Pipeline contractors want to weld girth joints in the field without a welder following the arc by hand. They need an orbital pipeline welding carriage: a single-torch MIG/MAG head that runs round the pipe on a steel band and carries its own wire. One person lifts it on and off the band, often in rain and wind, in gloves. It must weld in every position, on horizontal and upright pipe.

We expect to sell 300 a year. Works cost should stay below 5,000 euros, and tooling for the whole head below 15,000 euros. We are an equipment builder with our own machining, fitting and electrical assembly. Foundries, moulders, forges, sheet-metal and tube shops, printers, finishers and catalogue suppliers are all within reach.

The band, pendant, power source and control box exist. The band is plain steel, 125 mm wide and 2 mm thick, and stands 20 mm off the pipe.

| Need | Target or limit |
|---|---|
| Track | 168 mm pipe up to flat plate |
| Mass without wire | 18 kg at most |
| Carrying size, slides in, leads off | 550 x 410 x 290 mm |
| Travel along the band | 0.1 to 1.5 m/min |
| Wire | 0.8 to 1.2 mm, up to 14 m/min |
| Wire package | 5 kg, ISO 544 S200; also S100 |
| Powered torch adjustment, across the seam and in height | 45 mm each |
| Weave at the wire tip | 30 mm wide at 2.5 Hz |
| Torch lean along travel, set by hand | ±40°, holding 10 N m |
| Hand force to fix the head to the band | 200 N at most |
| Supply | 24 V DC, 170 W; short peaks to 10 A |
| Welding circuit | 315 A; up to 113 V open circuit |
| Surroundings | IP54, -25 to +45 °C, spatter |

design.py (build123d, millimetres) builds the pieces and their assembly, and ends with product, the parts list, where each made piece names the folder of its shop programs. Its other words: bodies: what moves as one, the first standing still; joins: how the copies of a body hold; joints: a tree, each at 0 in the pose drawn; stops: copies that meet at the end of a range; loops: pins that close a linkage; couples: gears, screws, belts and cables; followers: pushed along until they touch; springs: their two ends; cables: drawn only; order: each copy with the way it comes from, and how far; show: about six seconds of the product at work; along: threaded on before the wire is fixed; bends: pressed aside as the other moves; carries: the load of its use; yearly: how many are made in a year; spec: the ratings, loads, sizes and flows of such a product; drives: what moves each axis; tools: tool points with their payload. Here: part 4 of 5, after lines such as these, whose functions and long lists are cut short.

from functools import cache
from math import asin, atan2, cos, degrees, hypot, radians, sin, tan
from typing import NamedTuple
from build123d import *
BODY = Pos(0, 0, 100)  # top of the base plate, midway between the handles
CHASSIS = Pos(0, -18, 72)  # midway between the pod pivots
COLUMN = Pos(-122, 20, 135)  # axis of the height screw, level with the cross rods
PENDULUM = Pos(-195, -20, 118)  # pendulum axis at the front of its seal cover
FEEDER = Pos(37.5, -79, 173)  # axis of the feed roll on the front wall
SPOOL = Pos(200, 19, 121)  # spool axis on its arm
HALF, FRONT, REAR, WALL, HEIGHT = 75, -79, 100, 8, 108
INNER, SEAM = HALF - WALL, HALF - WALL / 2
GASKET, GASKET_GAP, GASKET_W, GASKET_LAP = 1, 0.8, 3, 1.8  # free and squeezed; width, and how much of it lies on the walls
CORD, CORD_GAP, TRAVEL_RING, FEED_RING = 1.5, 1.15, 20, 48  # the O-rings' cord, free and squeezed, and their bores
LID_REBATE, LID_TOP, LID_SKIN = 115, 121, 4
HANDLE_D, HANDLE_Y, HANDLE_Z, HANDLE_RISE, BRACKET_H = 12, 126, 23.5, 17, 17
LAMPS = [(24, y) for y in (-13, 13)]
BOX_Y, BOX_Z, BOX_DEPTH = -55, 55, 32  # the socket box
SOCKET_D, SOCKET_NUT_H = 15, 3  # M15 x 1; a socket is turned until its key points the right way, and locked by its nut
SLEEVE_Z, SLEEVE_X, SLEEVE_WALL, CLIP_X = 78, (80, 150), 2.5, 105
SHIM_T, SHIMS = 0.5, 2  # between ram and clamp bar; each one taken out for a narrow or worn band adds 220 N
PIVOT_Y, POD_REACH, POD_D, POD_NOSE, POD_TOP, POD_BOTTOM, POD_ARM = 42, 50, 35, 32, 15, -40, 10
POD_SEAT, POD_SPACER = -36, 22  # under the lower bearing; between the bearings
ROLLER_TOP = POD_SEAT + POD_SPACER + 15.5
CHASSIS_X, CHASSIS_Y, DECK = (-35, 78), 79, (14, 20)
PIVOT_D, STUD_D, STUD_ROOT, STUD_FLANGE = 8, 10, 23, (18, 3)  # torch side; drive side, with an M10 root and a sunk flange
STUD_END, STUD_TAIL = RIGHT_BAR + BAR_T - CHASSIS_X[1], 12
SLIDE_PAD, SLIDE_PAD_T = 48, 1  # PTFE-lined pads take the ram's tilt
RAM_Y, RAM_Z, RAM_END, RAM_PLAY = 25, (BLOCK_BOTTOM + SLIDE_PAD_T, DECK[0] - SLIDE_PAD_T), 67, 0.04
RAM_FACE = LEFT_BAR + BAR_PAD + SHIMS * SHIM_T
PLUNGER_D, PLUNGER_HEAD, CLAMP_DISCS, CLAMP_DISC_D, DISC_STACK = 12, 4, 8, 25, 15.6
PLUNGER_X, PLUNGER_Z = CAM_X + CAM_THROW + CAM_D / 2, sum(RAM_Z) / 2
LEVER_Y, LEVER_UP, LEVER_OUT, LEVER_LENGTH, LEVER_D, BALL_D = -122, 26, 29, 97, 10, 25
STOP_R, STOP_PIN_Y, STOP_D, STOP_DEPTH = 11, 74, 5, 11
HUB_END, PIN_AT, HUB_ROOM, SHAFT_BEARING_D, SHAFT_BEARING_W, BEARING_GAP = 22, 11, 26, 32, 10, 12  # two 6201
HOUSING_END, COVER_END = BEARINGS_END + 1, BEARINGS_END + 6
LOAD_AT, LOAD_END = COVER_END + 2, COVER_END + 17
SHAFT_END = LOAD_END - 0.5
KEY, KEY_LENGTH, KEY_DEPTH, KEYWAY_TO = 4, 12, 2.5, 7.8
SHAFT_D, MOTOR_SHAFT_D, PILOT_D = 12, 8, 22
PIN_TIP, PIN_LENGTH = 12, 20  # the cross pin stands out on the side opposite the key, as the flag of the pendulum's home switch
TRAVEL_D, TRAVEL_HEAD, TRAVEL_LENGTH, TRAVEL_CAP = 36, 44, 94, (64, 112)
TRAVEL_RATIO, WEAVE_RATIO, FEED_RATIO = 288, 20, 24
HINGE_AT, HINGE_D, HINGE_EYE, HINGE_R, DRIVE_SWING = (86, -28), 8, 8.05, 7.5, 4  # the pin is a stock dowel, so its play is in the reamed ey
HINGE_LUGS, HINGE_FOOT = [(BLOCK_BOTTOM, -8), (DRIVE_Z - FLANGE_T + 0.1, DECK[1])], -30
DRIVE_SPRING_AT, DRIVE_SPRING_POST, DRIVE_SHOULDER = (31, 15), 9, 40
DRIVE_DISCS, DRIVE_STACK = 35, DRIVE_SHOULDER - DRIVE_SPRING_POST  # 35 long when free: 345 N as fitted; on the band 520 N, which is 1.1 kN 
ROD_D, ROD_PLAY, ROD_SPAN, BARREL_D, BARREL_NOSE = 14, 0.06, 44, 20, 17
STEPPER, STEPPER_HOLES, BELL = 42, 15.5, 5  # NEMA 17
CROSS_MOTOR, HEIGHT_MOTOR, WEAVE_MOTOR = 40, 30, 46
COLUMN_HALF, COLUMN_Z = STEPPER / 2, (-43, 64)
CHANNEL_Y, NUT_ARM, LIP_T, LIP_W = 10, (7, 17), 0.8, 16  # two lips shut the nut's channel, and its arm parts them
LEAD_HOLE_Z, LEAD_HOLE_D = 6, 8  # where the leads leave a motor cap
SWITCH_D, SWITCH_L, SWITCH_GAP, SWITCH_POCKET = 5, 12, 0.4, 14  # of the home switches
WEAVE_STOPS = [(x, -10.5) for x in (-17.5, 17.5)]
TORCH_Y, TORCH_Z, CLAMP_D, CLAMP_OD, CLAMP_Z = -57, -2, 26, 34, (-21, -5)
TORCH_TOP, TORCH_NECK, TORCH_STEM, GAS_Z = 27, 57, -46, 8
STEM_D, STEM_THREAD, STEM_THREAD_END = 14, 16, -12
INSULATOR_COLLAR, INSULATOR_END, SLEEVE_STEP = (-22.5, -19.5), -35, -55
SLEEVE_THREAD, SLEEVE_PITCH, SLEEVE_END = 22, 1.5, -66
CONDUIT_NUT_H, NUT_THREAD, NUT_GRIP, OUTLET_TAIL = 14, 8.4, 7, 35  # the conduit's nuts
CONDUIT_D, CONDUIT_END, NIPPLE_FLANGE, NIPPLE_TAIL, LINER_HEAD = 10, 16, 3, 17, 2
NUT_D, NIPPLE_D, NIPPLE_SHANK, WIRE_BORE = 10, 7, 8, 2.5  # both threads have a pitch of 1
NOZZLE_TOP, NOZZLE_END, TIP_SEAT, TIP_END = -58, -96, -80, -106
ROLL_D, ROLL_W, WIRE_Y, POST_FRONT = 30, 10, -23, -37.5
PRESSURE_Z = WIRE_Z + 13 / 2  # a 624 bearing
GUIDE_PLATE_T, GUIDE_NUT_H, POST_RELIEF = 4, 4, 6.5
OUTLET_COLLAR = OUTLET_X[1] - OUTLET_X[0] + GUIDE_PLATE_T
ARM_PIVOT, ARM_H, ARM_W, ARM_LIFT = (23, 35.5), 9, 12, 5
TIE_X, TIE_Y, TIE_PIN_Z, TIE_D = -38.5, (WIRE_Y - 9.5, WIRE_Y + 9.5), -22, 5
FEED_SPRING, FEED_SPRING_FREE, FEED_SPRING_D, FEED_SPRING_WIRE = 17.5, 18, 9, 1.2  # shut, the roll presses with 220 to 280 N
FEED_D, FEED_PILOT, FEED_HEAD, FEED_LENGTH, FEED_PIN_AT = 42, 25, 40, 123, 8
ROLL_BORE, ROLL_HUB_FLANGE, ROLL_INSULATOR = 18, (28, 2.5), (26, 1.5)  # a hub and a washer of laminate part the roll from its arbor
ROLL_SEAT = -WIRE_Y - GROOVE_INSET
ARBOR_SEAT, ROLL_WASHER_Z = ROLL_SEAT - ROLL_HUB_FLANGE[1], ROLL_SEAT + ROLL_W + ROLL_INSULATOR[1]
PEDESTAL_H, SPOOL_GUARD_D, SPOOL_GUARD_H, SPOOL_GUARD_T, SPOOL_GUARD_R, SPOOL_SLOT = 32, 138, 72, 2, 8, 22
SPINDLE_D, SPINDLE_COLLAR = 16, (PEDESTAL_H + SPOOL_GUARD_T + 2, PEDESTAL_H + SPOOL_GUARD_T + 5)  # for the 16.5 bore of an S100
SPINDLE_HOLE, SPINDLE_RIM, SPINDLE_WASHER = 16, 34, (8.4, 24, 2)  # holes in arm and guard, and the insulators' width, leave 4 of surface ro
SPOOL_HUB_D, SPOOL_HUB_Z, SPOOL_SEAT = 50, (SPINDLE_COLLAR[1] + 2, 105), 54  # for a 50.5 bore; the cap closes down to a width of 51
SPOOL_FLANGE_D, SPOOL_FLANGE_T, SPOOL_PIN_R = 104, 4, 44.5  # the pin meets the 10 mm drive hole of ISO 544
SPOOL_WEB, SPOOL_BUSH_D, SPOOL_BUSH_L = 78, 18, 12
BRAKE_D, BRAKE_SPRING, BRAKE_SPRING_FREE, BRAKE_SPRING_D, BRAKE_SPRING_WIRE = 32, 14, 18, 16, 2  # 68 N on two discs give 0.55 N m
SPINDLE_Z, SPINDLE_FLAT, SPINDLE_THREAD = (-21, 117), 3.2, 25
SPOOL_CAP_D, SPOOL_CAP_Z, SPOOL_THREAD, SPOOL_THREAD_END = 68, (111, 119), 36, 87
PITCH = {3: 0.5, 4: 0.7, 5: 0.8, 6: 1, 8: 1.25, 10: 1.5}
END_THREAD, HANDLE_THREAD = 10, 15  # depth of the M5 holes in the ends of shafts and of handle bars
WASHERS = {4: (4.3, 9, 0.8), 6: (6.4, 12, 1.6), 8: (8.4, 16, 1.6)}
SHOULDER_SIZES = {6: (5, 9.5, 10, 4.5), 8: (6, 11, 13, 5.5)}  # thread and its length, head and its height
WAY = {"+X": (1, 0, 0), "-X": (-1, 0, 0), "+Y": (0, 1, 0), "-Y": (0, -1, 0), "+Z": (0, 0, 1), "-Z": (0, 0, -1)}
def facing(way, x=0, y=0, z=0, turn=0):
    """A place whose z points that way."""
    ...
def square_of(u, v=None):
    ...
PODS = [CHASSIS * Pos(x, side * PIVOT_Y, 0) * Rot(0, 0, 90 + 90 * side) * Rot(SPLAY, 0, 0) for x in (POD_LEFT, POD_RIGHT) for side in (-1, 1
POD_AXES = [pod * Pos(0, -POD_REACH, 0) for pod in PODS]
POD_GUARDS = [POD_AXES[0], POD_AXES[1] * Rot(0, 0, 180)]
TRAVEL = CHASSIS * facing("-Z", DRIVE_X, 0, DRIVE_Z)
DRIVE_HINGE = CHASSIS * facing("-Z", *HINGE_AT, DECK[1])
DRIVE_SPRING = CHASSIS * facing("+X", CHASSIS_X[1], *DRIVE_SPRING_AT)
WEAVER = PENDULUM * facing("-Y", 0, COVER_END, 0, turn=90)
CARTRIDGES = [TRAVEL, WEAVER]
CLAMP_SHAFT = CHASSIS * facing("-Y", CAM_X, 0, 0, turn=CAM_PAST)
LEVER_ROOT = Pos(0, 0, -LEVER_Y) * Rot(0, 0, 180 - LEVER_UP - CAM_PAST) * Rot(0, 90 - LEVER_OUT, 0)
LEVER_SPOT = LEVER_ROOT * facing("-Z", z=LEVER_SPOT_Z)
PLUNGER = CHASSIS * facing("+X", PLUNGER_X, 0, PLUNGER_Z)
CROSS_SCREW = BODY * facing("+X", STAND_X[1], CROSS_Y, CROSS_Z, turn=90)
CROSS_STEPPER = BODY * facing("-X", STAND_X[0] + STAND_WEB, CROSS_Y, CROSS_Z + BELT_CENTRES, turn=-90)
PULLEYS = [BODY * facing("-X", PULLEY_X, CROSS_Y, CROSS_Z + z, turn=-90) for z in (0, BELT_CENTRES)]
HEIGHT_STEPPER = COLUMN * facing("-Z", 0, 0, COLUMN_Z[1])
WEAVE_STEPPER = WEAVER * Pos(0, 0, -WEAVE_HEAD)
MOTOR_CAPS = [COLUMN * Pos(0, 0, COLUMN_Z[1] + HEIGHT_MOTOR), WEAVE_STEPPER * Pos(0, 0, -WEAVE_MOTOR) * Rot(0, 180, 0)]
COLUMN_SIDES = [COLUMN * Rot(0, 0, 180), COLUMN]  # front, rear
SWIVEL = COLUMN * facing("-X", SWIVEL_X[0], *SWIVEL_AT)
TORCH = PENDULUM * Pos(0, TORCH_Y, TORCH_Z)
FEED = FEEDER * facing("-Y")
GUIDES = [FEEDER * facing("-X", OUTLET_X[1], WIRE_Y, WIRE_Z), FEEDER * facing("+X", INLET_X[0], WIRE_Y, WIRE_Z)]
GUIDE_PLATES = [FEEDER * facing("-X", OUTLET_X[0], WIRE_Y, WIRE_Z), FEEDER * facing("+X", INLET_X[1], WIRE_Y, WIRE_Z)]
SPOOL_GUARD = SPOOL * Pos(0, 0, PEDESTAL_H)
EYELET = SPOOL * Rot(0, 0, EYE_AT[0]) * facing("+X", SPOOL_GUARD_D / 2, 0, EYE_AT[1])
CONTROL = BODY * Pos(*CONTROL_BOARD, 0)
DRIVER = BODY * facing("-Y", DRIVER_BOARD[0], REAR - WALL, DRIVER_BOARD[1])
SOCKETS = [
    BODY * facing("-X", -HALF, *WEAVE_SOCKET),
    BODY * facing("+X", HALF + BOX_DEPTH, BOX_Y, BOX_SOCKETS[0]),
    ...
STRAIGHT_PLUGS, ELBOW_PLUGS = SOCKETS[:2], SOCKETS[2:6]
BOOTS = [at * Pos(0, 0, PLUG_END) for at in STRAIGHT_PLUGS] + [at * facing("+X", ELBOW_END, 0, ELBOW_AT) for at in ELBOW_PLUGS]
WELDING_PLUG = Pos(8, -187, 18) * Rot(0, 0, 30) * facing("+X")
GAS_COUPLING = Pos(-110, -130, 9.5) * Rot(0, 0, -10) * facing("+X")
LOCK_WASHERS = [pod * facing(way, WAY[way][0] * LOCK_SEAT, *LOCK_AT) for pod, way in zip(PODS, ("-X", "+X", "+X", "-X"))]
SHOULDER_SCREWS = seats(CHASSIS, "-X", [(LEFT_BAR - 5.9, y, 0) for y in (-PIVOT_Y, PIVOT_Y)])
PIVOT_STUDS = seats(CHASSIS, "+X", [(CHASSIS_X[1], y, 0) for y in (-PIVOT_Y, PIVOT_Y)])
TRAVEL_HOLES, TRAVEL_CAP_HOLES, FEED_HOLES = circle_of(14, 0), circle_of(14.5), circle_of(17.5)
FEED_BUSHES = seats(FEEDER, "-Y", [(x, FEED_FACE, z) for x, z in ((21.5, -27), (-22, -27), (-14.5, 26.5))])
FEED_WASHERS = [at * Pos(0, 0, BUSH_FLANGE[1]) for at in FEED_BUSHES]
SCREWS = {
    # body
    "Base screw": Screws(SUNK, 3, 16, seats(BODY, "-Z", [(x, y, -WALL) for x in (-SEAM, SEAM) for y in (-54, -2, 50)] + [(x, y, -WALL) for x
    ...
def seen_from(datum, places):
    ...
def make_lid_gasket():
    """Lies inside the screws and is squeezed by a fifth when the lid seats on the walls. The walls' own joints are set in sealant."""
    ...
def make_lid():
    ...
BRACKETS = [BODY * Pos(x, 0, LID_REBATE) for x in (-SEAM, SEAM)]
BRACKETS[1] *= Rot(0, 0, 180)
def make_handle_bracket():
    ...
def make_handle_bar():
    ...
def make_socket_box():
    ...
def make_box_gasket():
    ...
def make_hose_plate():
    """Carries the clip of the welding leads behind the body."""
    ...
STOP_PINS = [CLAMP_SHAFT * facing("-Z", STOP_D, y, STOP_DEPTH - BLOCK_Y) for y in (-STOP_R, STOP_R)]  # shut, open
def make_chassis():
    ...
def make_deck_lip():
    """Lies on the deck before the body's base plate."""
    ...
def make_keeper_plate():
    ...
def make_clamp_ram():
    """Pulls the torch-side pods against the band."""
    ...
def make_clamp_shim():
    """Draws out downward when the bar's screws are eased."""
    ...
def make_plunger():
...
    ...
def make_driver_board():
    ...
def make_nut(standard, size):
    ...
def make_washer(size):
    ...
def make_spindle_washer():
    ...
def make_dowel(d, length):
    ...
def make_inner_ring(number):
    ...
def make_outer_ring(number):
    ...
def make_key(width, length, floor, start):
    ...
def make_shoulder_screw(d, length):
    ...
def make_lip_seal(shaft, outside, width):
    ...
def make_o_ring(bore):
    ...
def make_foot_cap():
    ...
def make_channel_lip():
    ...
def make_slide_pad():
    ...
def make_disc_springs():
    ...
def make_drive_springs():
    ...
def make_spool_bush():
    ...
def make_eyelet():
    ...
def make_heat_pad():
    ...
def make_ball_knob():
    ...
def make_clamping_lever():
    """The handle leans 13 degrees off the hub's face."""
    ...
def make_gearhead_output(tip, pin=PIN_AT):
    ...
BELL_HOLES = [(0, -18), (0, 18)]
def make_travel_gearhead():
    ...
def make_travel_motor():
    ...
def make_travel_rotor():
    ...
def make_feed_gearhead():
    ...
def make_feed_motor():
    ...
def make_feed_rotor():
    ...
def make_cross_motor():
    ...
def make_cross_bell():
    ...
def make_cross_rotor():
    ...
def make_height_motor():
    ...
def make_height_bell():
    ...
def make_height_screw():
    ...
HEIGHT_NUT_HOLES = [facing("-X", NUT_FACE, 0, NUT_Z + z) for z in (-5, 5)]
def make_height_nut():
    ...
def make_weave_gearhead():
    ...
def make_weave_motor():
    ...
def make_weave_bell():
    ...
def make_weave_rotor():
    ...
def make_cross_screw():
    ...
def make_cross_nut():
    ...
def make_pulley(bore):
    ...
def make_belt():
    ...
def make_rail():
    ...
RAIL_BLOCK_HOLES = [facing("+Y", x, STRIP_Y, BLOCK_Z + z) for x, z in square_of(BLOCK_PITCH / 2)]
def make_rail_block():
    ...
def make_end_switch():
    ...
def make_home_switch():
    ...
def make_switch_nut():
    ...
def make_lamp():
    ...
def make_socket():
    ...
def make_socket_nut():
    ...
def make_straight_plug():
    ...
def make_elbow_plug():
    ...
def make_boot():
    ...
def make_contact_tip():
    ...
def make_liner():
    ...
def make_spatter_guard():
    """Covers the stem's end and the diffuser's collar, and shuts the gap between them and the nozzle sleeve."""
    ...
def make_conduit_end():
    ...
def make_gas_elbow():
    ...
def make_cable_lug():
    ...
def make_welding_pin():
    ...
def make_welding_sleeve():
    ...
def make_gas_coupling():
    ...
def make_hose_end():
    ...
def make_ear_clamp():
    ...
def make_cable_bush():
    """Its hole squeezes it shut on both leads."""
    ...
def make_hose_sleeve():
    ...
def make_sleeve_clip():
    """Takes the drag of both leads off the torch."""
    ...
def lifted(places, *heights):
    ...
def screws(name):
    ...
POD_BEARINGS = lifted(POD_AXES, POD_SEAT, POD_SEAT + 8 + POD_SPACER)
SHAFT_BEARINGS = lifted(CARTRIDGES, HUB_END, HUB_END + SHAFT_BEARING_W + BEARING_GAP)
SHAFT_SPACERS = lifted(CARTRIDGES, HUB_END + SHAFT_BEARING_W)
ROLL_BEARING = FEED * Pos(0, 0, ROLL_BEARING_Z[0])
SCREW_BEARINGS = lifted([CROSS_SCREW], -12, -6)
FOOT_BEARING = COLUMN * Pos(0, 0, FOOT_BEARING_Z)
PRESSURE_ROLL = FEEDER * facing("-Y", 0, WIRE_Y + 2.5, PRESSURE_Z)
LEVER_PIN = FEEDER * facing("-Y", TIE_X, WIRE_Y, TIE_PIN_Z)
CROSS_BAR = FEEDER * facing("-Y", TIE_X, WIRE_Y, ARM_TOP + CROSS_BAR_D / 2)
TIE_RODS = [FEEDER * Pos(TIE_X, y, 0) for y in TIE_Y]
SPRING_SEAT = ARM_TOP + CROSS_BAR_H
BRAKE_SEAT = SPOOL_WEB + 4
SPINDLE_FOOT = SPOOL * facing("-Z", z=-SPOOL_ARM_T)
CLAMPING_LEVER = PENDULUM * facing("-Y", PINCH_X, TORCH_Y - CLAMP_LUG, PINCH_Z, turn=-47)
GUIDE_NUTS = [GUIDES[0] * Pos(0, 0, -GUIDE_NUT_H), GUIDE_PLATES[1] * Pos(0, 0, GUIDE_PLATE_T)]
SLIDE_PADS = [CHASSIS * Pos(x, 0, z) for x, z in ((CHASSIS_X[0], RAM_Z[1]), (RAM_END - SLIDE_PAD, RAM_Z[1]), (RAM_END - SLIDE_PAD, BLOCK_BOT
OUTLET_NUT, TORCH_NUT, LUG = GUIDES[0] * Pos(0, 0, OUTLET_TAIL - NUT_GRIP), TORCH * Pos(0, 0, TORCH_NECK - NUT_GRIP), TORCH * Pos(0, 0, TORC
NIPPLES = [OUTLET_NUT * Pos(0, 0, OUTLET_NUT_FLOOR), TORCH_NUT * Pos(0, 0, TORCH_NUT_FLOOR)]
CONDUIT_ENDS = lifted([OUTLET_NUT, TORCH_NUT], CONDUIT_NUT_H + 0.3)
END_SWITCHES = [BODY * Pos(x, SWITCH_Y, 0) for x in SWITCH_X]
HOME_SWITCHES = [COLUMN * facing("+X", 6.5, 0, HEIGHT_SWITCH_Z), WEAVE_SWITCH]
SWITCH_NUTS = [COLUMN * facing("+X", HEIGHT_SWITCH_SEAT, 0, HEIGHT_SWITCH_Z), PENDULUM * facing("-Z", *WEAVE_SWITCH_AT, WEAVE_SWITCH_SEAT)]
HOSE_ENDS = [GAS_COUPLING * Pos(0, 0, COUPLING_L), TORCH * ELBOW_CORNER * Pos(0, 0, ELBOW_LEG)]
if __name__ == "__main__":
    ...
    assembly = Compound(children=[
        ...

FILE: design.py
        BODY * Pos(0, 0, HEIGHT + (GASKET_GAP - GASKET) / 2) * make_lid_gasket(),  # Lid gasket-1
        BODY * make_lid(),  # Lid-1
        *[BODY * Pos(x, y, LID_TOP) * make_lamp() for x, y in LAMPS],  # Lamp
        *[at * make_handle_bracket() for at in BRACKETS],  # Handle bracket
        *[BODY * facing("+X", 0, y, LID_REBATE + HANDLE_Z) * make_handle_bar() for y in (-HANDLE_Y, HANDLE_Y)],  # Handle bar
        BODY * make_socket_box(),  # Socket box-1
        BODY * facing("+X", HALF, BOX_Y, BOX_Z) * make_box_gasket(),  # Box gasket-1

        BODY * make_hose_plate(),  # Hose plate-1
        BODY * make_hose_sleeve(),  # Hose sleeve-1
        BODY * make_sleeve_clip(),  # Sleeve clip-1
        BODY * facing("-Y", CLIP_X, REAR, SLEEVE_Z - 27) * make_nut("ISO10511", 4),  # Clip nut-1
        CONTROL * make_control_board(),  # Control board-1
        DRIVER * make_driver_board(),  # Driver board-1
        DRIVER * make_heat_pad(),  # Heat pad-1
        CHASSIS * make_chassis(),  # Chassis-1
        CHASSIS * make_deck_lip(),  # Deck lip-1
        CHASSIS * make_keeper_plate(),  # Keeper plate-1
        *[at * make_slide_pad() for at in SLIDE_PADS],  # Slide pad
        *[CHASSIS * Pos(RAM_FACE - (k + 1) * SHIM_T, 0, 0) * make_clamp_shim() for k in range(SHIMS)],  # Clamp shim
        CHASSIS * make_clamp_ram(),  # Clamp ram-1
        PLUNGER * make_plunger(),  # Plunger-1
        PLUNGER * Pos(0, 0, PLUNGER_HEAD) * make_disc_springs(),  # Disc springs-1
        PLUNGER * Pos(0, 0, RAM_END - PLUNGER_X) * make_washer(6),  # Plunger washer-1
        PLUNGER * Pos(0, 0, RAM_END - PLUNGER_X + WASHERS[6][2]) * make_nut("ISO10511", 6),  # Plunger nut-1
        CLAMP_SHAFT * make_eccentric(),  # Eccentric-1
        CLAMP_SHAFT * make_clamp_shaft(),  # Clamp shaft-1
        CLAMP_SHAFT * facing("+Y", 0, -9) * make_dowel(4, 18),  # Eccentric pin-1
        CLAMP_SHAFT * facing("-Y", 0, 7, -STOP_PIN_Y) * make_dowel(STOP_D, 20),  # Clamp stop arm-1
        *[at * make_dowel(STOP_D, 16) for at in STOP_PINS],  # Clamp stop pin
        CLAMP_FLANGE * make_clamp_flange(),  # Clamp flange-1
        CLAMP_SHAFT * LEVER_ROOT * make_clamp_lever(),  # Clamp lever-1
        CLAMP_SHAFT * LEVER_ROOT * Pos(0, 0, LEVER_LENGTH) * make_ball_knob(),  # Ball knob-1
        CHASSIS * make_clamp_bar(),  # Clamp bar-1
        CHASSIS * make_drive_bar(),  # Drive bar-1
        *[at * make_shoulder_screw(PIVOT_D, 16) for at in SHOULDER_SCREWS],  # Pivot screw
        *[at * facing("-Z", z=-16) * make_washer(6) for at in SHOULDER_SCREWS],  # Pivot washer
        *[at * facing("-Z", z=-16 - WASHERS[6][2]) * make_nut("ISO10511", 6) for at in SHOULDER_SCREWS],  # Pivot nut
        *[at * make_pivot_stud() for at in PIVOT_STUDS],  # Pivot stud
        *[at * make_washer(8) for at in lifted(PIVOT_STUDS, STUD_END)],  # Stud washer
        *[at * make_nut("ISO10511", 8) for at in lifted(PIVOT_STUDS, STUD_END + WASHERS[8][2])],  # Stud nut
        *[at * make_guarded_pod_housing() for at in PODS[:2]],  # Guarded pod housing
        *[at * make_pod_housing() for at in PODS[2:]],  # Pod housing
        *[at * make_pod_cap() for at in POD_AXES],  # Pod cap
        *[at * make_roller() for at in POD_AXES],  # Roller
        *[at * make_outer_ring("6000") for at in POD_BEARINGS],  # Pod bearing outer
        *[at * make_inner_ring("6000") for at in POD_BEARINGS],  # Pod bearing inner
        *[at * make_pod_outer_spacer() for at in lifted(POD_AXES, POD_SEAT + 8)],  # Pod outer spacer
        *[at * make_pod_inner_spacer() for at in lifted(POD_AXES, POD_SEAT + 8)],  # Pod inner spacer
        *[at * make_end_washer() for at in lifted(POD_AXES, POD_SEAT + POD_SPACER + 16) + lifted(CARTRIDGES, LOAD_END)],  # End washer
        *[at * make_pod_guard() for at in POD_GUARDS],  # Pod guard
        *[at * make_washer(6) for at in LOCK_WASHERS],  # Lock washer
        CHASSIS * make_drive_housing(),  # Drive housing-1
        DRIVE_HINGE * make_dowel(HINGE_D, DECK[1] - HINGE_FOOT),  # Hinge pin-1
        DRIVE_SPRING * Pos(0, 0, DRIVE_SHOULDER) * make_shoulder_screw(6, DRIVE_SHOULDER),  # Drive spring screw-1
        DRIVE_SPRING * facing("-Z", z=DRIVE_SHOULDER) * make_drive_springs(),  # Drive springs-1
        TRAVEL * make_motor_flange(),  # Motor flange-1
        TRAVEL * make_drive_cover(),  # Drive cover-1
        TRAVEL * make_travel_gearhead(),  # Travel gearhead-1
        TRAVEL * make_travel_motor(),  # Travel motor-1
        TRAVEL * make_travel_rotor(),  # Travel rotor-1
        TRAVEL * make_gearhead_output(18),  # Travel output-1
        TRAVEL * make_travel_cap(),  # Travel cap-1
        TRAVEL * Pos(0, 0, -TRAVEL_LENGTH) * make_o_ring(TRAVEL_RING),  # Travel cap ring-1
        TRAVEL * make_drive_wheel(),  # Drive wheel-1
        *[at * make_output_shaft() for at in CARTRIDGES],  # Output shaft
        *[at * facing("+X", -PIN_TIP, 0, PIN_AT) * make_dowel(3, PIN_LENGTH) for at in CARTRIDGES],  # Drive pin
        *[at * make_outer_ring("6201") for at in SHAFT_BEARINGS],  # Shaft bearing outer
        *[at * make_inner_ring("6201") for at in SHAFT_BEARINGS],  # Shaft bearing inner
        *[at * make_outer_spacer() for at in SHAFT_SPACERS],  # Outer spacer
        *[at * make_inner_spacer() for at in SHAFT_SPACERS],  # Inner spacer
        *[at * make_seal_sleeve() for at in CARTRIDGES],  # Seal sleeve
        *[at * make_lip_seal(16, 24, 4) for at in lifted(CARTRIDGES, COVER_END - 4)],  # Lip seal
        *[at * make_key(KEY, KEY_LENGTH, SHAFT_D / 2 - KEY_DEPTH, LOAD_AT + 1) for at in CARTRIDGES],  # Key
        *[at * make_guide_barrel() for at in BARRELS],  # Guide barrel
        *[at * make_lip_seal(ROD_D, 18, 3) for at in lifted(BARRELS, BARREL_NOSE - 3)],  # Wiper
        *[at * make_guide_rod() for at in RODS],  # Guide rod
        BODY * make_cross_stand(),  # Cross stand-1
        BODY * make_bearing_retainer(),  # Bearing retainer-1
        *[at * make_outer_ring("626") for at in SCREW_BEARINGS],  # Screw bearing outer
        *[at * make_inner_ring("626") for at in SCREW_BEARINGS],  # Screw bearing inner
        CROSS_SCREW * make_cross_screw(),  # Cross screw-1
        CROSS_SCREW * make_cross_nut(),  # Cross nut-1
        PULLEYS[0] * facing("-Z") * make_pulley_spacer(),  # Pulley spacer-1
        PULLEYS[0] * make_pulley(6),  # Screw pulley-1
        PULLEYS[1] * make_pulley(5),  # Motor pulley-1
        PULLEYS[0] * Pos(0, 0, 14) * make_nut("ISO4035", 6),  # Pulley nut-1
        PULLEYS[0] * make_belt(),  # Belt-1
        CROSS_STEPPER * make_cross_motor(),  # Cross motor-1
        CROSS_STEPPER * make_cross_bell(),  # Cross bell-1
        CROSS_STEPPER * make_cross_rotor(),  # Cross rotor-1
        BODY * make_cross_yoke(),  # Cross yoke-1
        *[at * make_end_switch() for at in END_SWITCHES],  # End switch
        COLUMN * make_crosshead(),  # Crosshead-1
        COLUMN * make_height_column(),  # Height column-1
        *[at * make_rail() for at in COLUMN_SIDES],  # Rail
        *[at * make_rail_block() for at in COLUMN_SIDES],  # Rail block
        *[at * make_cover_strip() for at in COLUMN_SIDES],  # Cover strip
        *[at * make_cheek() for at in CHEEKS],  # Cheek
        COLUMN * make_front_post(),  # Front post-1
        COLUMN * make_rear_post(),  # Rear post-1
        COLUMN * make_carriage_plate(),  # Carriage plate-1
        COLUMN * make_nut_arm(),  # Nut arm-1
        COLUMN * make_inner_shield(),  # Inner shield-1
        HEIGHT_STEPPER * make_height_motor(),  # Height motor-1
        HEIGHT_STEPPER * make_height_bell(),  # Height bell-1
        HEIGHT_STEPPER * make_height_screw(),  # Height screw-1
        COLUMN * make_height_nut(),  # Height nut-1
        FOOT_BEARING * make_outer_ring("625"),  # Foot bearing outer-1
        FOOT_BEARING * make_inner_ring("625"),  # Foot bearing inner-1
        COLUMN * Pos(0, 0, COLUMN_Z[0] + 0.5) * make_foot_cap(),  # Foot cap-1
        *[COLUMN * Pos(-COLUMN_HALF - LIP_T / 2, 0, 0) * Rot(0, 0, turn) * make_channel_lip() for turn in (0, 180)],  # Channel lip
        *[at * make_cap_gasket() for at in MOTOR_CAPS],  # Cap gasket
        MOTOR_CAPS[0] * make_height_cap(),  # Height cap-1
        MOTOR_CAPS[1] * make_weave_cap(),  # Weave cap-1
        *[at * facing("+X", STEPPER / 2, 0, LEAD_HOLE_Z) * make_cable_bush() for at in MOTOR_CAPS],  # Cable bush
        *[at * make_lead_cover() for at in MOTOR_CAPS],  # Lead cover
        *[at * make_home_switch() for at in HOME_SWITCHES],  # Home switch
        *[at * make_switch_nut() for at in SWITCH_NUTS],  # Switch nut
        TILT_PIN * make_dowel(STOP_D, 18),  # Tilt pin-1
        COLUMN * make_swivel_plate(),  # Swivel plate-1
        SWIVEL * make_swivel_washer(),  # Swivel washer-1
        PENDULUM * make_pendulum_housing(),  # Pendulum housing-1
        PENDULUM * make_weave_cover(),  # Weave cover-1
        *[PENDULUM * facing("+Y", x, -5, z) * make_dowel(4, 16) for x, z in WEAVE_STOPS],  # Weave stop pin
        WEAVER * make_weave_gearhead(),  # Weave gearhead-1
        WEAVER * make_gearhead_output(18),  # Weave output-1
        WEAVE_STEPPER * make_weave_motor(),  # Weave motor-1
        WEAVE_STEPPER * make_weave_bell(),  # Weave bell-1
        WEAVE_STEPPER * make_weave_rotor(),  # Weave rotor-1
        PENDULUM * make_outer_shield(),  # Outer shield-1
        PENDULUM * make_torch_arm(),  # Torch arm-1
        PENDULUM * make_clamp_cap(),  # Clamp cap-1
        PENDULUM * Pos(*KNUCKLE, CLAMP_Z[0]) * make_dowel(4, 16),  # Knuckle pin-1
        CLAMPING_LEVER * make_clamping_lever(),  # Clamping lever-1
        TORCH * make_torch_body(),  # Torch body-1
        TORCH * make_torch_insulator(),  # Torch insulator-1
        TORCH * make_nozzle_sleeve(),  # Nozzle sleeve-1
        TORCH * make_gas_nozzle(),  # Gas nozzle-1
        TORCH * make_gas_diffuser(),  # Gas diffuser-1
        TORCH * make_spatter_guard(),  # Spatter guard-1
        TORCH * make_contact_tip(),  # Contact tip-1
        TORCH * make_liner(),  # Liner-1
        TORCH * make_gas_elbow(),  # Gas elbow-1
        *[at * make_lug_washer() for at in lifted([LUG], -2, 3)],  # Lug washer
        LUG * make_cable_lug(),  # Cable lug-1
        LUG * Pos(0, 0, 5) * make_lug_nut(),  # Lug nut-1
        TORCH_NUT * make_torch_nut(),  # Torch nut-1
        *[at * make_conduit_nipple() for at in NIPPLES],  # Conduit nipple
        *[at * make_conduit_end() for at in CONDUIT_ENDS],  # Conduit end
        FEEDER * make_feeder_insulator(),  # Feeder insulator-1
        FEED * make_o_ring(FEED_RING),  # Feeder ring-1
        FEED * make_roll_housing(),  # Roll housing-1
        ROLL_BEARING * make_outer_ring("6802"),  # Roll bearing outer-1
        ROLL_BEARING * make_inner_ring("6802"),  # Roll bearing inner-1
        FEEDER * make_feeder_base(),  # Feeder base-1
        *[at * make_feeder_bush() for at in FEED_BUSHES],  # Feeder bush
        *[at * make_washer(4) for at in FEED_WASHERS],  # Feeder washer
        FEED * make_feed_gearhead(),  # Feed gearhead-1
        FEED * make_feed_motor(),  # Feed motor-1
        FEED * make_feed_rotor(),  # Feed rotor-1
        FEED * make_gearhead_output(13, FEED_PIN_AT),  # Feed output-1
        FEED * make_feed_arbor(),  # Feed arbor-1
        FEED * facing("+X", -8, 0, FEED_PIN_AT) * make_dowel(3, 16),  # Feed pin-1
        FEED * make_key(FEED_KEY, ARBOR_KEY[1], FEED_SEAT_D / 2 - FEED_KEY_DEPTH, ARBOR_KEY[0]),  # Feed key-1
        FEED * make_roll_hub(),  # Roll hub-1
        FEED * Rot(0, 0, 180) * make_key(FEED_KEY, ROLL_KEY[1], ROLL_BORE / 2 - FEED_KEY_DEPTH, ROLL_KEY[0]),  # Roll key-1
        FEED * Rot(0, 0, 180) * make_feed_roll(),  # Feed roll-1
        FEED * Pos(0, 0, ROLL_SEAT + ROLL_W) * make_roll_insulator(),  # Roll insulator-1
        FEED * Pos(0, 0, ROLL_WASHER_Z) * make_roll_washer(),  # Roll washer-1
        FEED * Pos(0, 0, ROLL_WASHER_Z + 2) * make_nut("ISO10511", 8),  # Roll nut-1
        FEEDER * make_outlet_post(),  # Outlet post-1
        FEEDER * make_inlet_post(),  # Inlet post-1
        GUIDES[0] * make_outlet_guide(),  # Outlet guide-1
        GUIDES[1] * make_inlet_guide(),  # Inlet guide-1
        *[at * make_guide_plate() for at in GUIDE_PLATES],  # Guide plate
        *[at * make_nut("ISO4035", 8) for at in GUIDE_NUTS],  # Guide nut
        OUTLET_NUT * make_outlet_nut(),  # Outlet nut-1
        FEEDER * make_pressure_arm(),  # Pressure arm-1
        FEEDER * facing("-Y", ARM_PIVOT[0], POST_FRONT, ARM_PIVOT[1]) * make_arm_pin(),  # Arm pin-1
        FEEDER * facing("-Y", 0, WIRE_Y - ARM_W / 2, PRESSURE_Z) * make_roll_pin(),  # Roll pin-1
        PRESSURE_ROLL * make_outer_ring("624"),  # Pressure roll outer-1
        PRESSURE_ROLL * make_inner_ring("624"),  # Pressure roll inner-1
        CROSS_BAR * make_cross_bar(),  # Cross bar-1
        *[at * make_tie_rod() for at in TIE_RODS],  # Tie rod
        *[at * make_feed_spring() for at in lifted(TIE_RODS, SPRING_SEAT)],  # Feed spring
        *[at * make_washer(4) for at in lifted(TIE_RODS, SPRING_SEAT + FEED_SPRING)],  # Tie washer
        *[at * make_nut("ISO10511", 4) for at in lifted(TIE_RODS, SPRING_SEAT + FEED_SPRING + WASHERS[4][2])],  # Tie nut
        LEVER_PIN * make_lever_pin(),  # Lever pin-1
        LEVER_PIN * make_cam_lever(),  # Cam lever-1
        SPOOL * make_spool_post(),  # Spool post-1
        SPOOL * make_spool_arm(),  # Spool arm-1
        SPOOL * make_spool_pedestal(),  # Spool pedestal-1
        SPOOL * make_spool_spindle(),  # Spool spindle-1
        *[at * make_spindle_insulator() for at in (SPINDLE_FOOT, SPOOL_GUARD * Pos(0, 0, SPOOL_GUARD_T))],  # Spindle insulator
        SPINDLE_FOOT * Pos(0, 0, 2) * make_spindle_washer(),  # Spindle washer-1
        SPINDLE_FOOT * Pos(0, 0, 2 + SPINDLE_WASHER[2]) * make_nut("ISO4032", 8),  # Spindle nut-1
        SPOOL_GUARD * make_spool_guard(),  # Spool guard-1
        EYELET * make_eyelet(),  # Eyelet-1
        SPOOL * make_spool_hub(),  # Spool hub-1
        *[at * make_spool_bush() for at in lifted([SPOOL], SPOOL_HUB_Z[0] + 0.5, SPOOL_WEB - SPOOL_BUSH_L - 1)],  # Spool bush
        SPOOL * Pos(SPOOL_PIN_R, 0, SPOOL_SEAT - SPOOL_FLANGE_T) * make_dowel(8, 14),  # Spool pin-1
        *[at * make_brake_disc() for at in lifted([SPOOL], SPOOL_WEB, SPINDLE_COLLAR[1])],  # Brake disc
        SPOOL * Pos(0, 0, SPOOL_WEB + 2) * make_brake_washer(),  # Brake washer-1
        SPOOL * Pos(0, 0, BRAKE_SEAT) * make_brake_spring(),  # Brake spring-1
        SPOOL * Pos(0, 0, BRAKE_SEAT + BRAKE_SPRING) * make_washer(8),  # Spring washer-1
        SPOOL * Pos(0, 0, BRAKE_SEAT + BRAKE_SPRING + WASHERS[8][2]) * make_nut("ISO10511", 8),  # Brake nut-1
        SPOOL * make_spool_cap(),  # Spool cap-1
        *[at * make_socket() for at in SOCKETS[:6]],  # Socket
        SOCKETS[6] * make_socket(),  # Control socket-1
        SOCKETS[7] * make_socket(),  # Supply socket-1
        *[at * make_socket_nut() for at in SOCKETS],  # Socket nut
        *[at * make_straight_plug() for at in STRAIGHT_PLUGS],  # Straight plug
        *[at * make_elbow_plug() for at in ELBOW_PLUGS],  # Elbow plug
        *[at * make_boot() for at in BOOTS],  # Boot
        WELDING_PLUG * make_welding_pin(),  # Welding pin-1
        WELDING_PLUG * make_welding_sleeve(),  # Welding sleeve-1
        GAS_COUPLING * make_gas_coupling(),  # Gas coupling-1
        *[at * make_hose_end() for at in HOSE_ENDS],  # Hose end
        *[at * make_ear_clamp() for at in lifted(HOSE_ENDS, 3)],  # Ear clamp
        *screws("Base screw"),  # Base screw
        *screws("Left wall screw"),  # Left wall screw
        *screws("Right wall screw"),  # Right wall screw
        *screws("Lid screw"),  # Lid screw
        *screws("Bracket screw"),  # Bracket screw
        *screws("Left handle screw"),  # Left handle screw
        *screws("Right handle screw"),  # Right handle screw
        *screws("Body screw"),  # Body screw
        *screws("Socket box screw"),  # Socket box screw
        *screws("Box blanking screw"),  # Box blanking screw
        *screws("Hose plate screw"),  # Hose plate screw
        *screws("Clip screw"),  # Clip screw
        *screws("Control board screw"),  # Control board screw
        *screws("Driver board screw"),  # Driver board screw
        *screws("Lip screw"),  # Lip screw
        *screws("Keeper screw"),  # Keeper screw
        *screws("Clamp flange screw"),  # Clamp flange screw
        *screws("Lever screw"),  # Lever screw
        *screws("Bar screw"),  # Bar screw
        *screws("Lock screw"),  # Lock screw
        *screws("Roller screw"),  # Roller screw
        *screws("Guard screw"),  # Guard screw
        *screws("Travel gearhead screw"),  # Travel gearhead screw
        *screws("Motor flange screw"),  # Motor flange screw
        *screws("Drive cover screw"),  # Drive cover screw
        *screws("Shaft screw"),  # Shaft screw
        *screws("Travel cap screw"),  # Travel cap screw
        *screws("Stand screw"),  # Stand screw
        *screws("Retainer screw"),  # Retainer screw
        *screws("Cross motor screw"),  # Cross motor screw
        *screws("Pulley screw"),  # Pulley screw
        *screws("Cross nut screw"),  # Cross nut screw
        *screws("Yoke screw"),  # Yoke screw
        *screws("End switch screw"),  # End switch screw
        *screws("Rod clamp screw"),  # Rod clamp screw
        *screws("Crosshead screw"),  # Crosshead screw
        *screws("Rail screw"),  # Rail screw
        *screws("Block screw"),  # Block screw
        *screws("Cheek screw"),  # Cheek screw
        *screws("Strip screw"),  # Strip screw
        *screws("Carriage screw"),  # Carriage screw
        *screws("Post screw"),  # Post screw
        *screws("Nut screw"),  # Nut screw
        *screws("Inner shield screw"),  # Inner shield screw
        *screws("Height motor screw"),  # Height motor screw
        *screws("Motor cap screw"),  # Motor cap screw
        *screws("Lead cover screw"),  # Lead cover screw
        *screws("Swivel bolt"),  # Swivel bolt
        *screws("Swivel plate screw"),  # Swivel plate screw
        *screws("Swivel blanking screw"),  # Swivel blanking screw
        *screws("Weave gearhead screw"),  # Weave gearhead screw
        *screws("Weave cover screw"),  # Weave cover screw
        *screws("Outer shield screw"),  # Outer shield screw
        *screws("Feed motor screw"),  # Feed motor screw
        *screws("Feeder screw"),  # Feeder screw
        *screws("Outlet post screw"),  # Outlet post screw
        *screws("Inlet post screw"),  # Inlet post screw
        *screws("Guide screw"),  # Guide screw
        *screws("Spool post screw"),  # Spool post screw
        *screws("Spool arm screw"),  # Spool arm screw
    ])


# ================================================================ the product
COUNT = {name: len(screw_set.places) for name, screw_set in SCREWS.items()}
COUNT |= dict.fromkeys(["Lamp", "Handle bracket", "Handle bar", "Clamp stop pin", "Pivot screw", "Pivot washer", "Pivot nut", "Pivot stud", "Stud washer", "Stud nut", "Guide barrel", "Wiper", "Guide rod", "End switch",
                        "Weave stop pin", "Tie rod", "Feed spring", "Tie washer", "Tie nut", "Screw bearing outer", "Screw bearing inner", "Rail block", "Cover strip", "Cheek", "Rail", "Wall dowel", "Channel lip"], 2)
COUNT |= {"Feeder bush": len(FEED_BUSHES), "Feeder washer": len(FEED_WASHERS), "Clamp shim": SHIMS}


def copies(names):
    """Copies from a list such as "Lid, Lid screw, Socket-2"; a name without a number stands for all of its copies."""
    return [copy for name in names.split(", ") for copy in ([name] if name[-1].isdigit() else [f"{name}-{k + 1}" for k in range(COUNT.get(name, 1))])]


def point(place, x=0, y=0, z=0):
    return [round(v, 3) for v in (place * Pos(x, y, z)).position]


def way_of(place, way="+Z"):
    return [round(v, 5) for v in (place * Pos(*WAY[way])).position - place.position]


def threads(male, d, pitch, *spans):
    """Threads along z, each from one height to another or from one point to another."""
    return [{"male": male, "d": d, "pitch": pitch, "from": a if isinstance(a, list) else [0, 0, a], "to": b if isinstance(b, list) else [0, 0, b]} for a, b in spans]


def tapped_at(d, points, start, end):
    return threads(False, d, PITCH[d], *[([x, y, start], [x, y, end]) for x, y in points])


def made(material, finish, names, **words):
    return {name: {"folder": name.lower().replace(" ", "_"), "material": material, "finish": finish, **words} for name in names.split(", ")}


def bought(label, names, **words):
    return {name: {"bought": label, **words} for name in names.split(", ")}


ALUMINIUM, HARD_ALUMINIUM, SHEET_ALUMINIUM = "aluminium 6061-T6", "aluminium 7075-T6", "aluminium 5052-H32"
STAINLESS, BENDING_STAINLESS, TURNING_STEEL, ALLOY_STEEL, TOOL_STEEL = "stainless steel 303", "stainless steel 304", "free-cutting steel 11SMnPb30", "alloy steel 42CrMo4", "tool steel O1"

BRASS, BRONZE, LAMINATE = "brass C360", "phosphor bronze", "phenolic laminate"
GREY, DARK, BLACK, COPPERY, BRIGHT = "#8d8f8d anodised aluminium", "#45484c anodised aluminium", "#232326 anodised aluminium", "#b98568 anodised aluminium", "#c4c6c4 anodised aluminium"
TRAVEL_UNIT = f"DC servo motor 36 mm, 24 V 40 W, IP54, tapped at the rear, with planetary gearbox {TRAVEL_RATIO}:1, encoder and power-off brake"
FEED_UNIT = f"DC servo motor 42 mm, 24 V 60 W, with planetary gearbox {FEED_RATIO}:1 and encoder"
WEAVE_UNIT = f"NEMA 17 stepper motor 1.5 A 0.45 Nm, IP54, tapped at the rear, with low-backlash planetary gearbox {WEAVE_RATIO}:1"
CROSS_UNIT = "NEMA 17 stepper motor 1.5 A 0.4 Nm"
HEIGHT_UNIT = "NEMA 17 stepper motor 1.2 A 0.22 Nm, IP54, tapped at the rear, with lead screw Tr8x2 and bronze block nut"
SCREW_UNIT, RAIL_UNIT, PLUG_UNIT = "lead screw Tr8x2 with flanged bronze nut and turned end", "miniature profile rail MGN12 with long block MGN12H", "push-pull plug size 2B, key G, 10 poles 4 A, with boot"
SOCKET_UNIT = "push-pull panel socket size 2B, M15x1, IP68"
WELDING_UNIT = "welding cable plug 35-50 mm2, 13 mm pin, 315 A"
DOWELS = {"Feed pin": "3x16", "Drive pin": "3x20", "Weave stop pin": "4x16", "Knuckle pin": "4x16", "Eccentric pin": "4x18", "Clamp stop pin": "5x16", "Tilt pin": "5x18", "Clamp stop arm": "5x20",
          "Wall dowel": "4x14", "Spool pin": "8x14", "Hinge pin": "8x50"}
LEVER_THREAD = (point(LEVER_ROOT, z=8), point(LEVER_SPOT))

pieces = {
    **made(ALUMINIUM, GREY, "Base plate, Left wall, Right wall, Front wall, Rear wall, Lid, Handle bracket, Socket box, Spool post, Spool arm, Cross stand, Cross yoke, Crosshead, Height column, Cheek, Front post, Rear post"),
    **made(ALUMINIUM, GREY, "Cover strip, Carriage plate, Nut arm, Lead cover, Weave cap, Feeder base"),
    **made(ALUMINIUM, "#70747a anodised aluminium", "Chassis", threads=threads(False, STUD_D, 1.5, *[(point(at, z=-STUD_FLANGE[1]), point(at, z=-STUD_ROOT - 2.5)) for at in seen_from(CHASSIS, PIVOT_STUDS)])),
    **made(ALUMINIUM, "#63666a anodised aluminium", "Swivel plate, Pendulum housing, Weave cover, Torch arm, Clamp cap"),
    **made(ALUMINIUM, DARK, "Drive housing, Drive cover"),
    **made(ALUMINIUM, BRIGHT, "Motor flange, Outlet post, Inlet post"),
    **made(ALUMINIUM, COPPERY, "Height cap, Travel cap"),
    **made(ALUMINIUM, "#6d7886 anodised aluminium", "Spool hub", threads=threads(False, SPOOL_THREAD, 1.5, (SPOOL_HUB_Z[1], SPOOL_THREAD_END))),
    **made(ALUMINIUM, DARK, "Spool cap", threads=threads(True, SPOOL_THREAD, 1.5, (SPOOL_HUB_Z[1] - 11, SPOOL_CAP_Z[0] - 4))),
    **made(HARD_ALUMINIUM, DARK, "Clamp bar, Drive bar"),
    **made(HARD_ALUMINIUM, DARK, "Pod housing, Guarded pod housing", threads=threads(False, 30, 1, ([0, -POD_REACH, POD_TOP], [0, -POD_REACH, POD_TOP - 9]))),
    **made(ALUMINIUM, "#7d7675 anodised aluminium", "Pod cap", threads=threads(True, 30, 1, (7.5, POD_TOP - 1.8))),
    **made(SHEET_ALUMINIUM, BLACK, "Spool guard"),
    **made(STAINLESS, "stainless steel", "Seal sleeve, End washer, Roll washer, Arm pin, Roll pin, Cross bar"),
    **made(STAINLESS, "stainless steel", "Handle bar", threads=threads(False, 5, 0.8, (INNER, INNER - HANDLE_THREAD), (-INNER, HANDLE_THREAD - INNER))),
    **made(STAINLESS, "stainless steel", "Spool spindle", threads=threads(True, 8, 1.25, (SPINDLE_Z[0], SPINDLE_Z[0] + 11), (SPINDLE_Z[1] - SPINDLE_THREAD, SPINDLE_Z[1]))),
    **made(ALLOY_STEEL, "zinc steel", "Pivot stud", threads=threads(True, STUD_D, 1.5, (-STUD_ROOT, -STUD_FLANGE[1] - 2.3)) + threads(True, 8, 1.25, (STUD_END + 1.5, STUD_END + STUD_TAIL))),
    **made(STAINLESS, "stainless steel", "Tie rod", threads=threads(True, 4, 0.7, (TIE_PIN_Z - 3, TIE_PIN_Z + 5), (TIE_TOP - 12, TIE_TOP))),
    **made(STAINLESS, "stainless steel", "Lever pin", threads=threads(False, 4, 0.7, *[([0, 4, y - WIRE_Y], [0, -4, y - WIRE_Y]) for y in TIE_Y])),
    **made(BENDING_STAINLESS, "stainless steel", "Hose plate, Keeper plate, Bearing retainer, Brake washer"),
    **made(TURNING_STEEL, "steel", "Pod inner spacer, Pod outer spacer, Inner spacer, Outer spacer, Pulley spacer"),
    **made("steel C45", "blackened steel", "Clamp ram"),
    **made("steel C45", "blackened steel", "Clamp shaft", threads=threads(False, LEVER_D, 1.5, LEVER_THREAD)),
    **made(ALLOY_STEEL, "blackened steel", "Clamp lever", threads=threads(True, LEVER_D, 1.5, (-5, 12)) + threads(True, 8, 1.25, (LEVER_LENGTH - 9, LEVER_LENGTH))),
    **made("steel C45", "zinc steel", "Pressure arm, Cam lever"),
    **made(ALLOY_STEEL, "blackened steel", "Plunger, Feed arbor"),
    **made(ALLOY_STEEL, "blackened steel", "Roller", threads=threads(False, 5, 0.8, (ROLLER_TOP, ROLLER_TOP - END_THREAD))),
    **made(ALLOY_STEEL, "blackened steel", "Output shaft", threads=threads(False, 5, 0.8, (SHAFT_END, SHAFT_END - END_THREAD))),
    **made(TOOL_STEEL, "blackened steel", "Drive wheel, Feed roll, Eccentric"),
    **made("hardened shaft steel", "steel", "Guide rod", threads=threads(False, 5, 0.8, (0, END_THREAD))),
    **made("structural steel S355", "#2c2c30 paint", "Inner shield, Outer shield"),
    **made(BRONZE, "#b5714c bronze", "Guide barrel"),
    **made(BRASS, "nickel", "Clamp flange"),
    **made(BRASS, "brass", "Swivel washer"),
    **made(BRASS, "nickel", "Lug washer"),
    **made(BRASS, "brass", "Inlet guide"),
    **made(BRASS, "brass", "Outlet guide", threads=threads(True, 8, 1, (-GUIDE_NUT_H, 2)) + threads(True, NUT_D, 1, (OUTLET_COLLAR + 5, OUTLET_TAIL))),
    **made(BRASS, "brass", "Outlet nut, Torch nut", threads=threads(False, NUT_D, 1, (0, NUT_THREAD))),
    **made(BRASS, "brass", "Lug nut", threads=threads(False, 12, 1, (0, 11))),
    **made(BRASS, "brass", "Gas diffuser", threads=threads(True, 10, 1, (TORCH_STEM + 1.5, TORCH_STEM + 9))),
    **made(STAINLESS, "stainless steel", "Nozzle sleeve", threads=threads(True, 22, 1, (SLEEVE_END, NOZZLE_TOP - 2)) + threads(False, SLEEVE_THREAD, SLEEVE_PITCH, (INSULATOR_COLLAR[0] - 1.5, INSULATOR_END - 2))),
    **made("copper", "nickel", "Gas nozzle", threads=threads(False, 22, 1, (NOZZLE_TOP, NOZZLE_TOP - 10))),
    **made("copper", "copper", "Torch body", threads=threads(True, 12, 1, (TORCH_TOP + 4, 46)) + threads(True, 10, 1, (48, TORCH_NECK))
           + threads(True, STEM_THREAD, 1, (STEM_THREAD_END + 0.5, -2)) + threads(False, 10, 1, (TORCH_STEM, TORCH_STEM + 11))),
    **made("copper", "#94603f copper", "Pod guard"),
    **made("PPS-GF40", "black plastic", "Torch insulator", threads=threads(True, SLEEVE_THREAD, SLEEVE_PITCH, (INSULATOR_END, INSULATOR_COLLAR[0] - 2.5)) + threads(False, STEM_THREAD, 1, (0, STEM_THREAD_END - 2))),
    **made(LAMINATE, "black plastic", "Feeder insulator, Feeder bush, Guide plate, Spool pedestal, Spindle insulator, Brake disc"),
    **made("silicone", "black rubber", "Lid gasket"),
    **made("spring steel", "#c0281e paint", "Feed spring"),
    **made(BENDING_STAINLESS, "stainless steel", "Brake spring"),
    **made("FR4", "green", "Control board, Driver board"),
    **made(LAMINATE, "black plastic", "Roll housing"),
    **made(STAINLESS, "stainless steel", "Conduit nipple", threads=threads(True, NIPPLE_D, 1, (NIPPLE_SHANK, NIPPLE_TAIL))),
    **made(LAMINATE, "black plastic", "Roll hub, Roll insulator"),
    **made("silicone", "black rubber", "Box gasket, Cap gasket"),
    **made(BENDING_STAINLESS, "stainless steel", "Clamp shim"),
    **made(ALUMINIUM, GREY, "Deck lip"),
    **{name: {"bought": f"{standard} M{size}x{length}", "finish": "stainless steel"} for name, (standard, size, length, _) in SCREWS.items()},
    **bought("ISO10511 M4", "Clip nut, Tie nut"),
    **bought("ISO10511 M6", "Plunger nut, Pivot nut"),
    **bought("ISO10511 M8", "Stud nut, Roll nut, Brake nut"),
    **bought("ISO4032 M8", "Spindle nut"),
    **bought("ISO4035 M6", "Pulley nut"),
    **bought("ISO4035 M8x1", "Guide nut", finish="brass"),
    **bought("ISO7089 M4", "Tie washer, Feeder washer"),
    **bought("ISO7089 M6", "Plunger washer, Pivot washer, Lock washer"),
    **bought("ISO7089 M8", "Stud washer, Spring washer"),
    **bought("large washer ISO 7093 8.4 x 24 x 2", "Spindle washer", finish="stainless steel", material="stainless steel"),
    **{name: {"bought": f"hardened dowel pin ISO 8734 {size}", "material": "bearing steel 100Cr6", "finish": "steel"} for name, size in DOWELS.items()},
    # All ball bearings are bought sealed on both sides (2RS), with grease for -40 C.
    **bought("BEARING 6000", "Pod bearing outer, Pod bearing inner"),
    **bought("BEARING 6201", "Shaft bearing outer, Shaft bearing inner"),
    **bought("BEARING 6802", "Roll bearing outer, Roll bearing inner"),
    **bought("BEARING 626", "Screw bearing outer, Screw bearing inner"),
    **bought("BEARING 625", "Foot bearing outer, Foot bearing inner"),
    **bought("BEARING 624", "Pressure roll outer, Pressure roll inner"),
    **bought("shoulder screw ISO 7379 8x16, M6", "Pivot screw", material="steel", finish="stainless steel", threads=threads(True, 6, 1, (-16, -27))),
    **bought("shoulder screw 6x40, M5", "Drive spring screw", material="steel", finish="stainless steel", threads=threads(True, 5, 0.8, (-DRIVE_SHOULDER, -DRIVE_SHOULDER - SHOULDER_SIZES[6][1]))),
    **bought(f"stack of {DRIVE_DISCS} disc springs DIN 2093 A 12.5, preloaded, 345 N", "Drive springs", material="spring steel", finish="blackened steel"),
    **bought("dry-running polymer bush 16x18x12", "Spool bush", material="acetal (POM)", finish="dark grey plastic"),
    **bought("flanged ceramic wire eyelet 10 x 14", "Eyelet", material="ceramic", finish="black", grams=1.5),
    **bought("ceramic spatter guard for a MIG torch, steatite", "Spatter guard", material="ceramic", finish="white", grams=10),
    **bought("PTFE wire conduit 10 x 4", "Conduit end", material="PTFE", finish="#e8ecf2 plastic", threads=threads(False, NIPPLE_D, 1, (NIPPLE_SHANK - 2, CONDUIT_END))),
    **bought("self-adhesive silicone thermal gap pad 100 x 12 x 1, 3 W/mK", "Heat pad", material="silicone", finish="#7c8fb0 rubber"),
    **bought("parallel key DIN 6885 A 4x4x12", "Key", material="steel", finish="steel"),
    **bought(f"parallel key DIN 6885 A 3x3x{ARBOR_KEY[1]}", "Feed key", material="steel", finish="steel"),
    **bought(f"parallel key DIN 6885 A 3x3x{ROLL_KEY[1]}", "Roll key", material="steel", finish="steel"),
    **bought(f"O-ring {TRAVEL_RING}x{CORD} NBR", "Travel cap ring", material="rubber NBR", finish="black rubber"),
    **bought(f"O-ring {FEED_RING}x{CORD} NBR", "Feeder ring", material="rubber NBR", finish="black rubber"),
    **bought("end cap seal 16x4 NBR", "Foot cap", material="rubber NBR", finish="black rubber"),
    **bought(f"self-adhesive silicone sealing lip {LIP_W} x {LIP_T}", "Channel lip", material="silicone", finish="black rubber"),
    **bought(f"PTFE-lined steel sliding pad {SLIDE_PAD} x {SLIDE_PAD} x {SLIDE_PAD_T}", "Slide pad", material="steel", finish="dark grey plastic"),
    **bought("radial shaft seal 16x24x4 NBR", "Lip seal", material="rubber NBR", finish="black rubber"),
    **bought("rod wiper 14x18x3 NBR", "Wiper", material="rubber NBR", finish="black rubber"),
    **bought(f"stack of {CLAMP_DISCS} disc springs DIN 2093 A {CLAMP_DISC_D}, preloaded, 760 N", "Disc springs", material="spring steel", finish="blackened steel"),
    **bought("ball knob DIN 319 25 mm, M8", "Ball knob", material="bakelite", finish="black plastic", threads=threads(False, 8, 1.25, (-11, 3))),
    **bought("adjustable clamping lever M6x24 with ball end", "Clamping lever", material="zinc", finish="#35363c paint", grams=75, threads=threads(True, 6, 1, (0, -24))),
    **bought(TRAVEL_UNIT, "Travel gearhead", finish="#8a6a58 anodised aluminium", material="steel", grams=250, threads=tapped_at(3, TRAVEL_HOLES, 0, -6)),
    **bought(TRAVEL_UNIT, "Travel motor", finish="#8a6a58 anodised aluminium", material="steel", grams=220, threads=tapped_at(3, TRAVEL_CAP_HOLES, -TRAVEL_LENGTH, 6 - TRAVEL_LENGTH)),
    **bought(TRAVEL_UNIT, "Travel rotor", finish="steel", material="steel", grams=70),
    **bought(TRAVEL_UNIT, "Travel output", finish="steel", material="steel", grams=30),
    **bought(FEED_UNIT, "Feed gearhead", finish="steel", material="steel", grams=300, threads=tapped_at(4, FEED_HOLES, 0, -8)),
    **bought(FEED_UNIT, "Feed motor", finish="black paint", material="steel", grams=380),
    **bought(FEED_UNIT, "Feed rotor", finish="steel", material="steel", grams=130),
    **bought(FEED_UNIT, "Feed output", finish="steel", material="steel", grams=30),
    **bought(WEAVE_UNIT, "Weave gearhead", finish=BLACK, material="steel", grams=330),
    **bought(WEAVE_UNIT, "Weave motor", finish="black paint", material="steel", grams=260),
    **bought(WEAVE_UNIT, "Weave bell", finish="aluminium", material="aluminium", grams=20, threads=tapped_at(3, BELL_HOLES, -WEAVE_MOTOR, BELL - WEAVE_MOTOR)),
    **bought(WEAVE_UNIT, "Weave rotor", finish="steel", material="steel", grams=75),
    **bought(WEAVE_UNIT, "Weave output", finish="steel", material="steel", grams=30),
    **bought(CROSS_UNIT, "Cross motor", finish="black paint", material="steel", grams=210, threads=tapped_at(3, square_of(STEPPER_HOLES), 0, -5)),
    **bought(CROSS_UNIT, "Cross bell", finish="aluminium", material="aluminium", grams=20),
    **bought(CROSS_UNIT, "Cross rotor", finish="steel", material="steel", grams=60),
    **bought(HEIGHT_UNIT, "Height motor", finish="black paint", material="steel", grams=150),
    **bought(HEIGHT_UNIT, "Height bell", finish="aluminium", material="aluminium", grams=20, threads=tapped_at(3, BELL_HOLES, -HEIGHT_MOTOR, BELL - HEIGHT_MOTOR)),
    **bought(HEIGHT_UNIT, "Height screw", finish="steel", material="steel", grams=70),
    **bought(HEIGHT_UNIT, "Height nut", finish="bronze", material="bronze", grams=33, threads=threads(False, 3, 0.5, *[(point(at), point(at, z=-5.4)) for at in HEIGHT_NUT_HOLES])),
    **bought(SCREW_UNIT, "Cross screw", finish="steel", material="steel", grams=42, threads=threads(True, 6, 1, (-33, -27))),
    **bought(SCREW_UNIT, "Cross nut", finish="bronze", material="bronze", grams=60),
    **bought("timing pulley GT2, 24 teeth, bore 6", "Screw pulley", finish="aluminium", material="aluminium", threads=threads(False, 3, 0.5, ([7, 0, 3], [3, 0, 3]))),
    **bought("timing pulley GT2, 24 teeth, bore 5", "Motor pulley", finish="aluminium", material="aluminium", threads=threads(False, 3, 0.5, ([7, 0, 3], [2.5, 0, 3]))),
    **bought("timing belt GT2 140 x 6", "Belt", finish="black rubber", material="rubber CR"),
    **bought(RAIL_UNIT, "Rail", finish="steel", material="steel", grams=68),
    **bought(RAIL_UNIT, "Rail block", finish="steel", material="steel", grams=55, threads=threads(False, 3, 0.5, *[(point(at), point(at, z=-3.5)) for at in RAIL_BLOCK_HOLES])),
    **bought("inductive proximity switch 8x8x25, 2 mm on all metals, 24 V NPN open collector", "End switch", finish="#e0b020 plastic", material="PBT-GF30", grams=5),
    **bought(f"short inductive proximity switch M5x0.5, {SWITCH_L} long, 1.5 mm, IP67, 24 V NPN open collector", "Home switch", finish="stainless steel", material="stainless steel", grams=2, threads=threads(True, 5, 0.5, (0, SWITCH_L))),
    **bought("lock nut M5x0.5 for a proximity switch", "Switch nut", finish="stainless steel", material="stainless steel", threads=threads(False, 5, 0.5, (0, 2.5))),
    **bought("panel LED 3 mm in M6 holder, 2 V 10 mA, IP67", "Lamp", finish="#3a3032 plastic", material="brass", grams=3, threads=threads(True, 6, 1, (0, -9))),
    **{name: {"bought": f"{SOCKET_UNIT}, {poles}", "finish": "chrome", "material": "brass", "grams": 13, "threads": threads(True, SOCKET_D, 1, (4, -12))}
       for name, poles in (("Socket", "key G, 10 poles 4 A"), ("Control socket", "key A, 5 poles 4 A"), ("Supply socket", "key B, 4 poles 12 A"))},
    **bought("round lock nut M15x1 for a panel socket", "Socket nut", finish="chrome", material="brass", threads=threads(False, SOCKET_D, 1, (0, SOCKET_NUT_H))),
    **bought(PLUG_UNIT, "Straight plug", finish="chrome", material="brass", grams=32),
    **bought(PLUG_UNIT, "Elbow plug", finish="chrome", material="brass", grams=50),
    **bought(PLUG_UNIT, "Boot", finish="#2f35d0 plastic", material="TPU", grams=3),
    **bought("contact tip M6, slim, for 1.2 mm wire", "Contact tip", finish="copper", material="copper", threads=threads(True, 6, 1, (TIP_SEAT, TIP_SEAT + 7))),
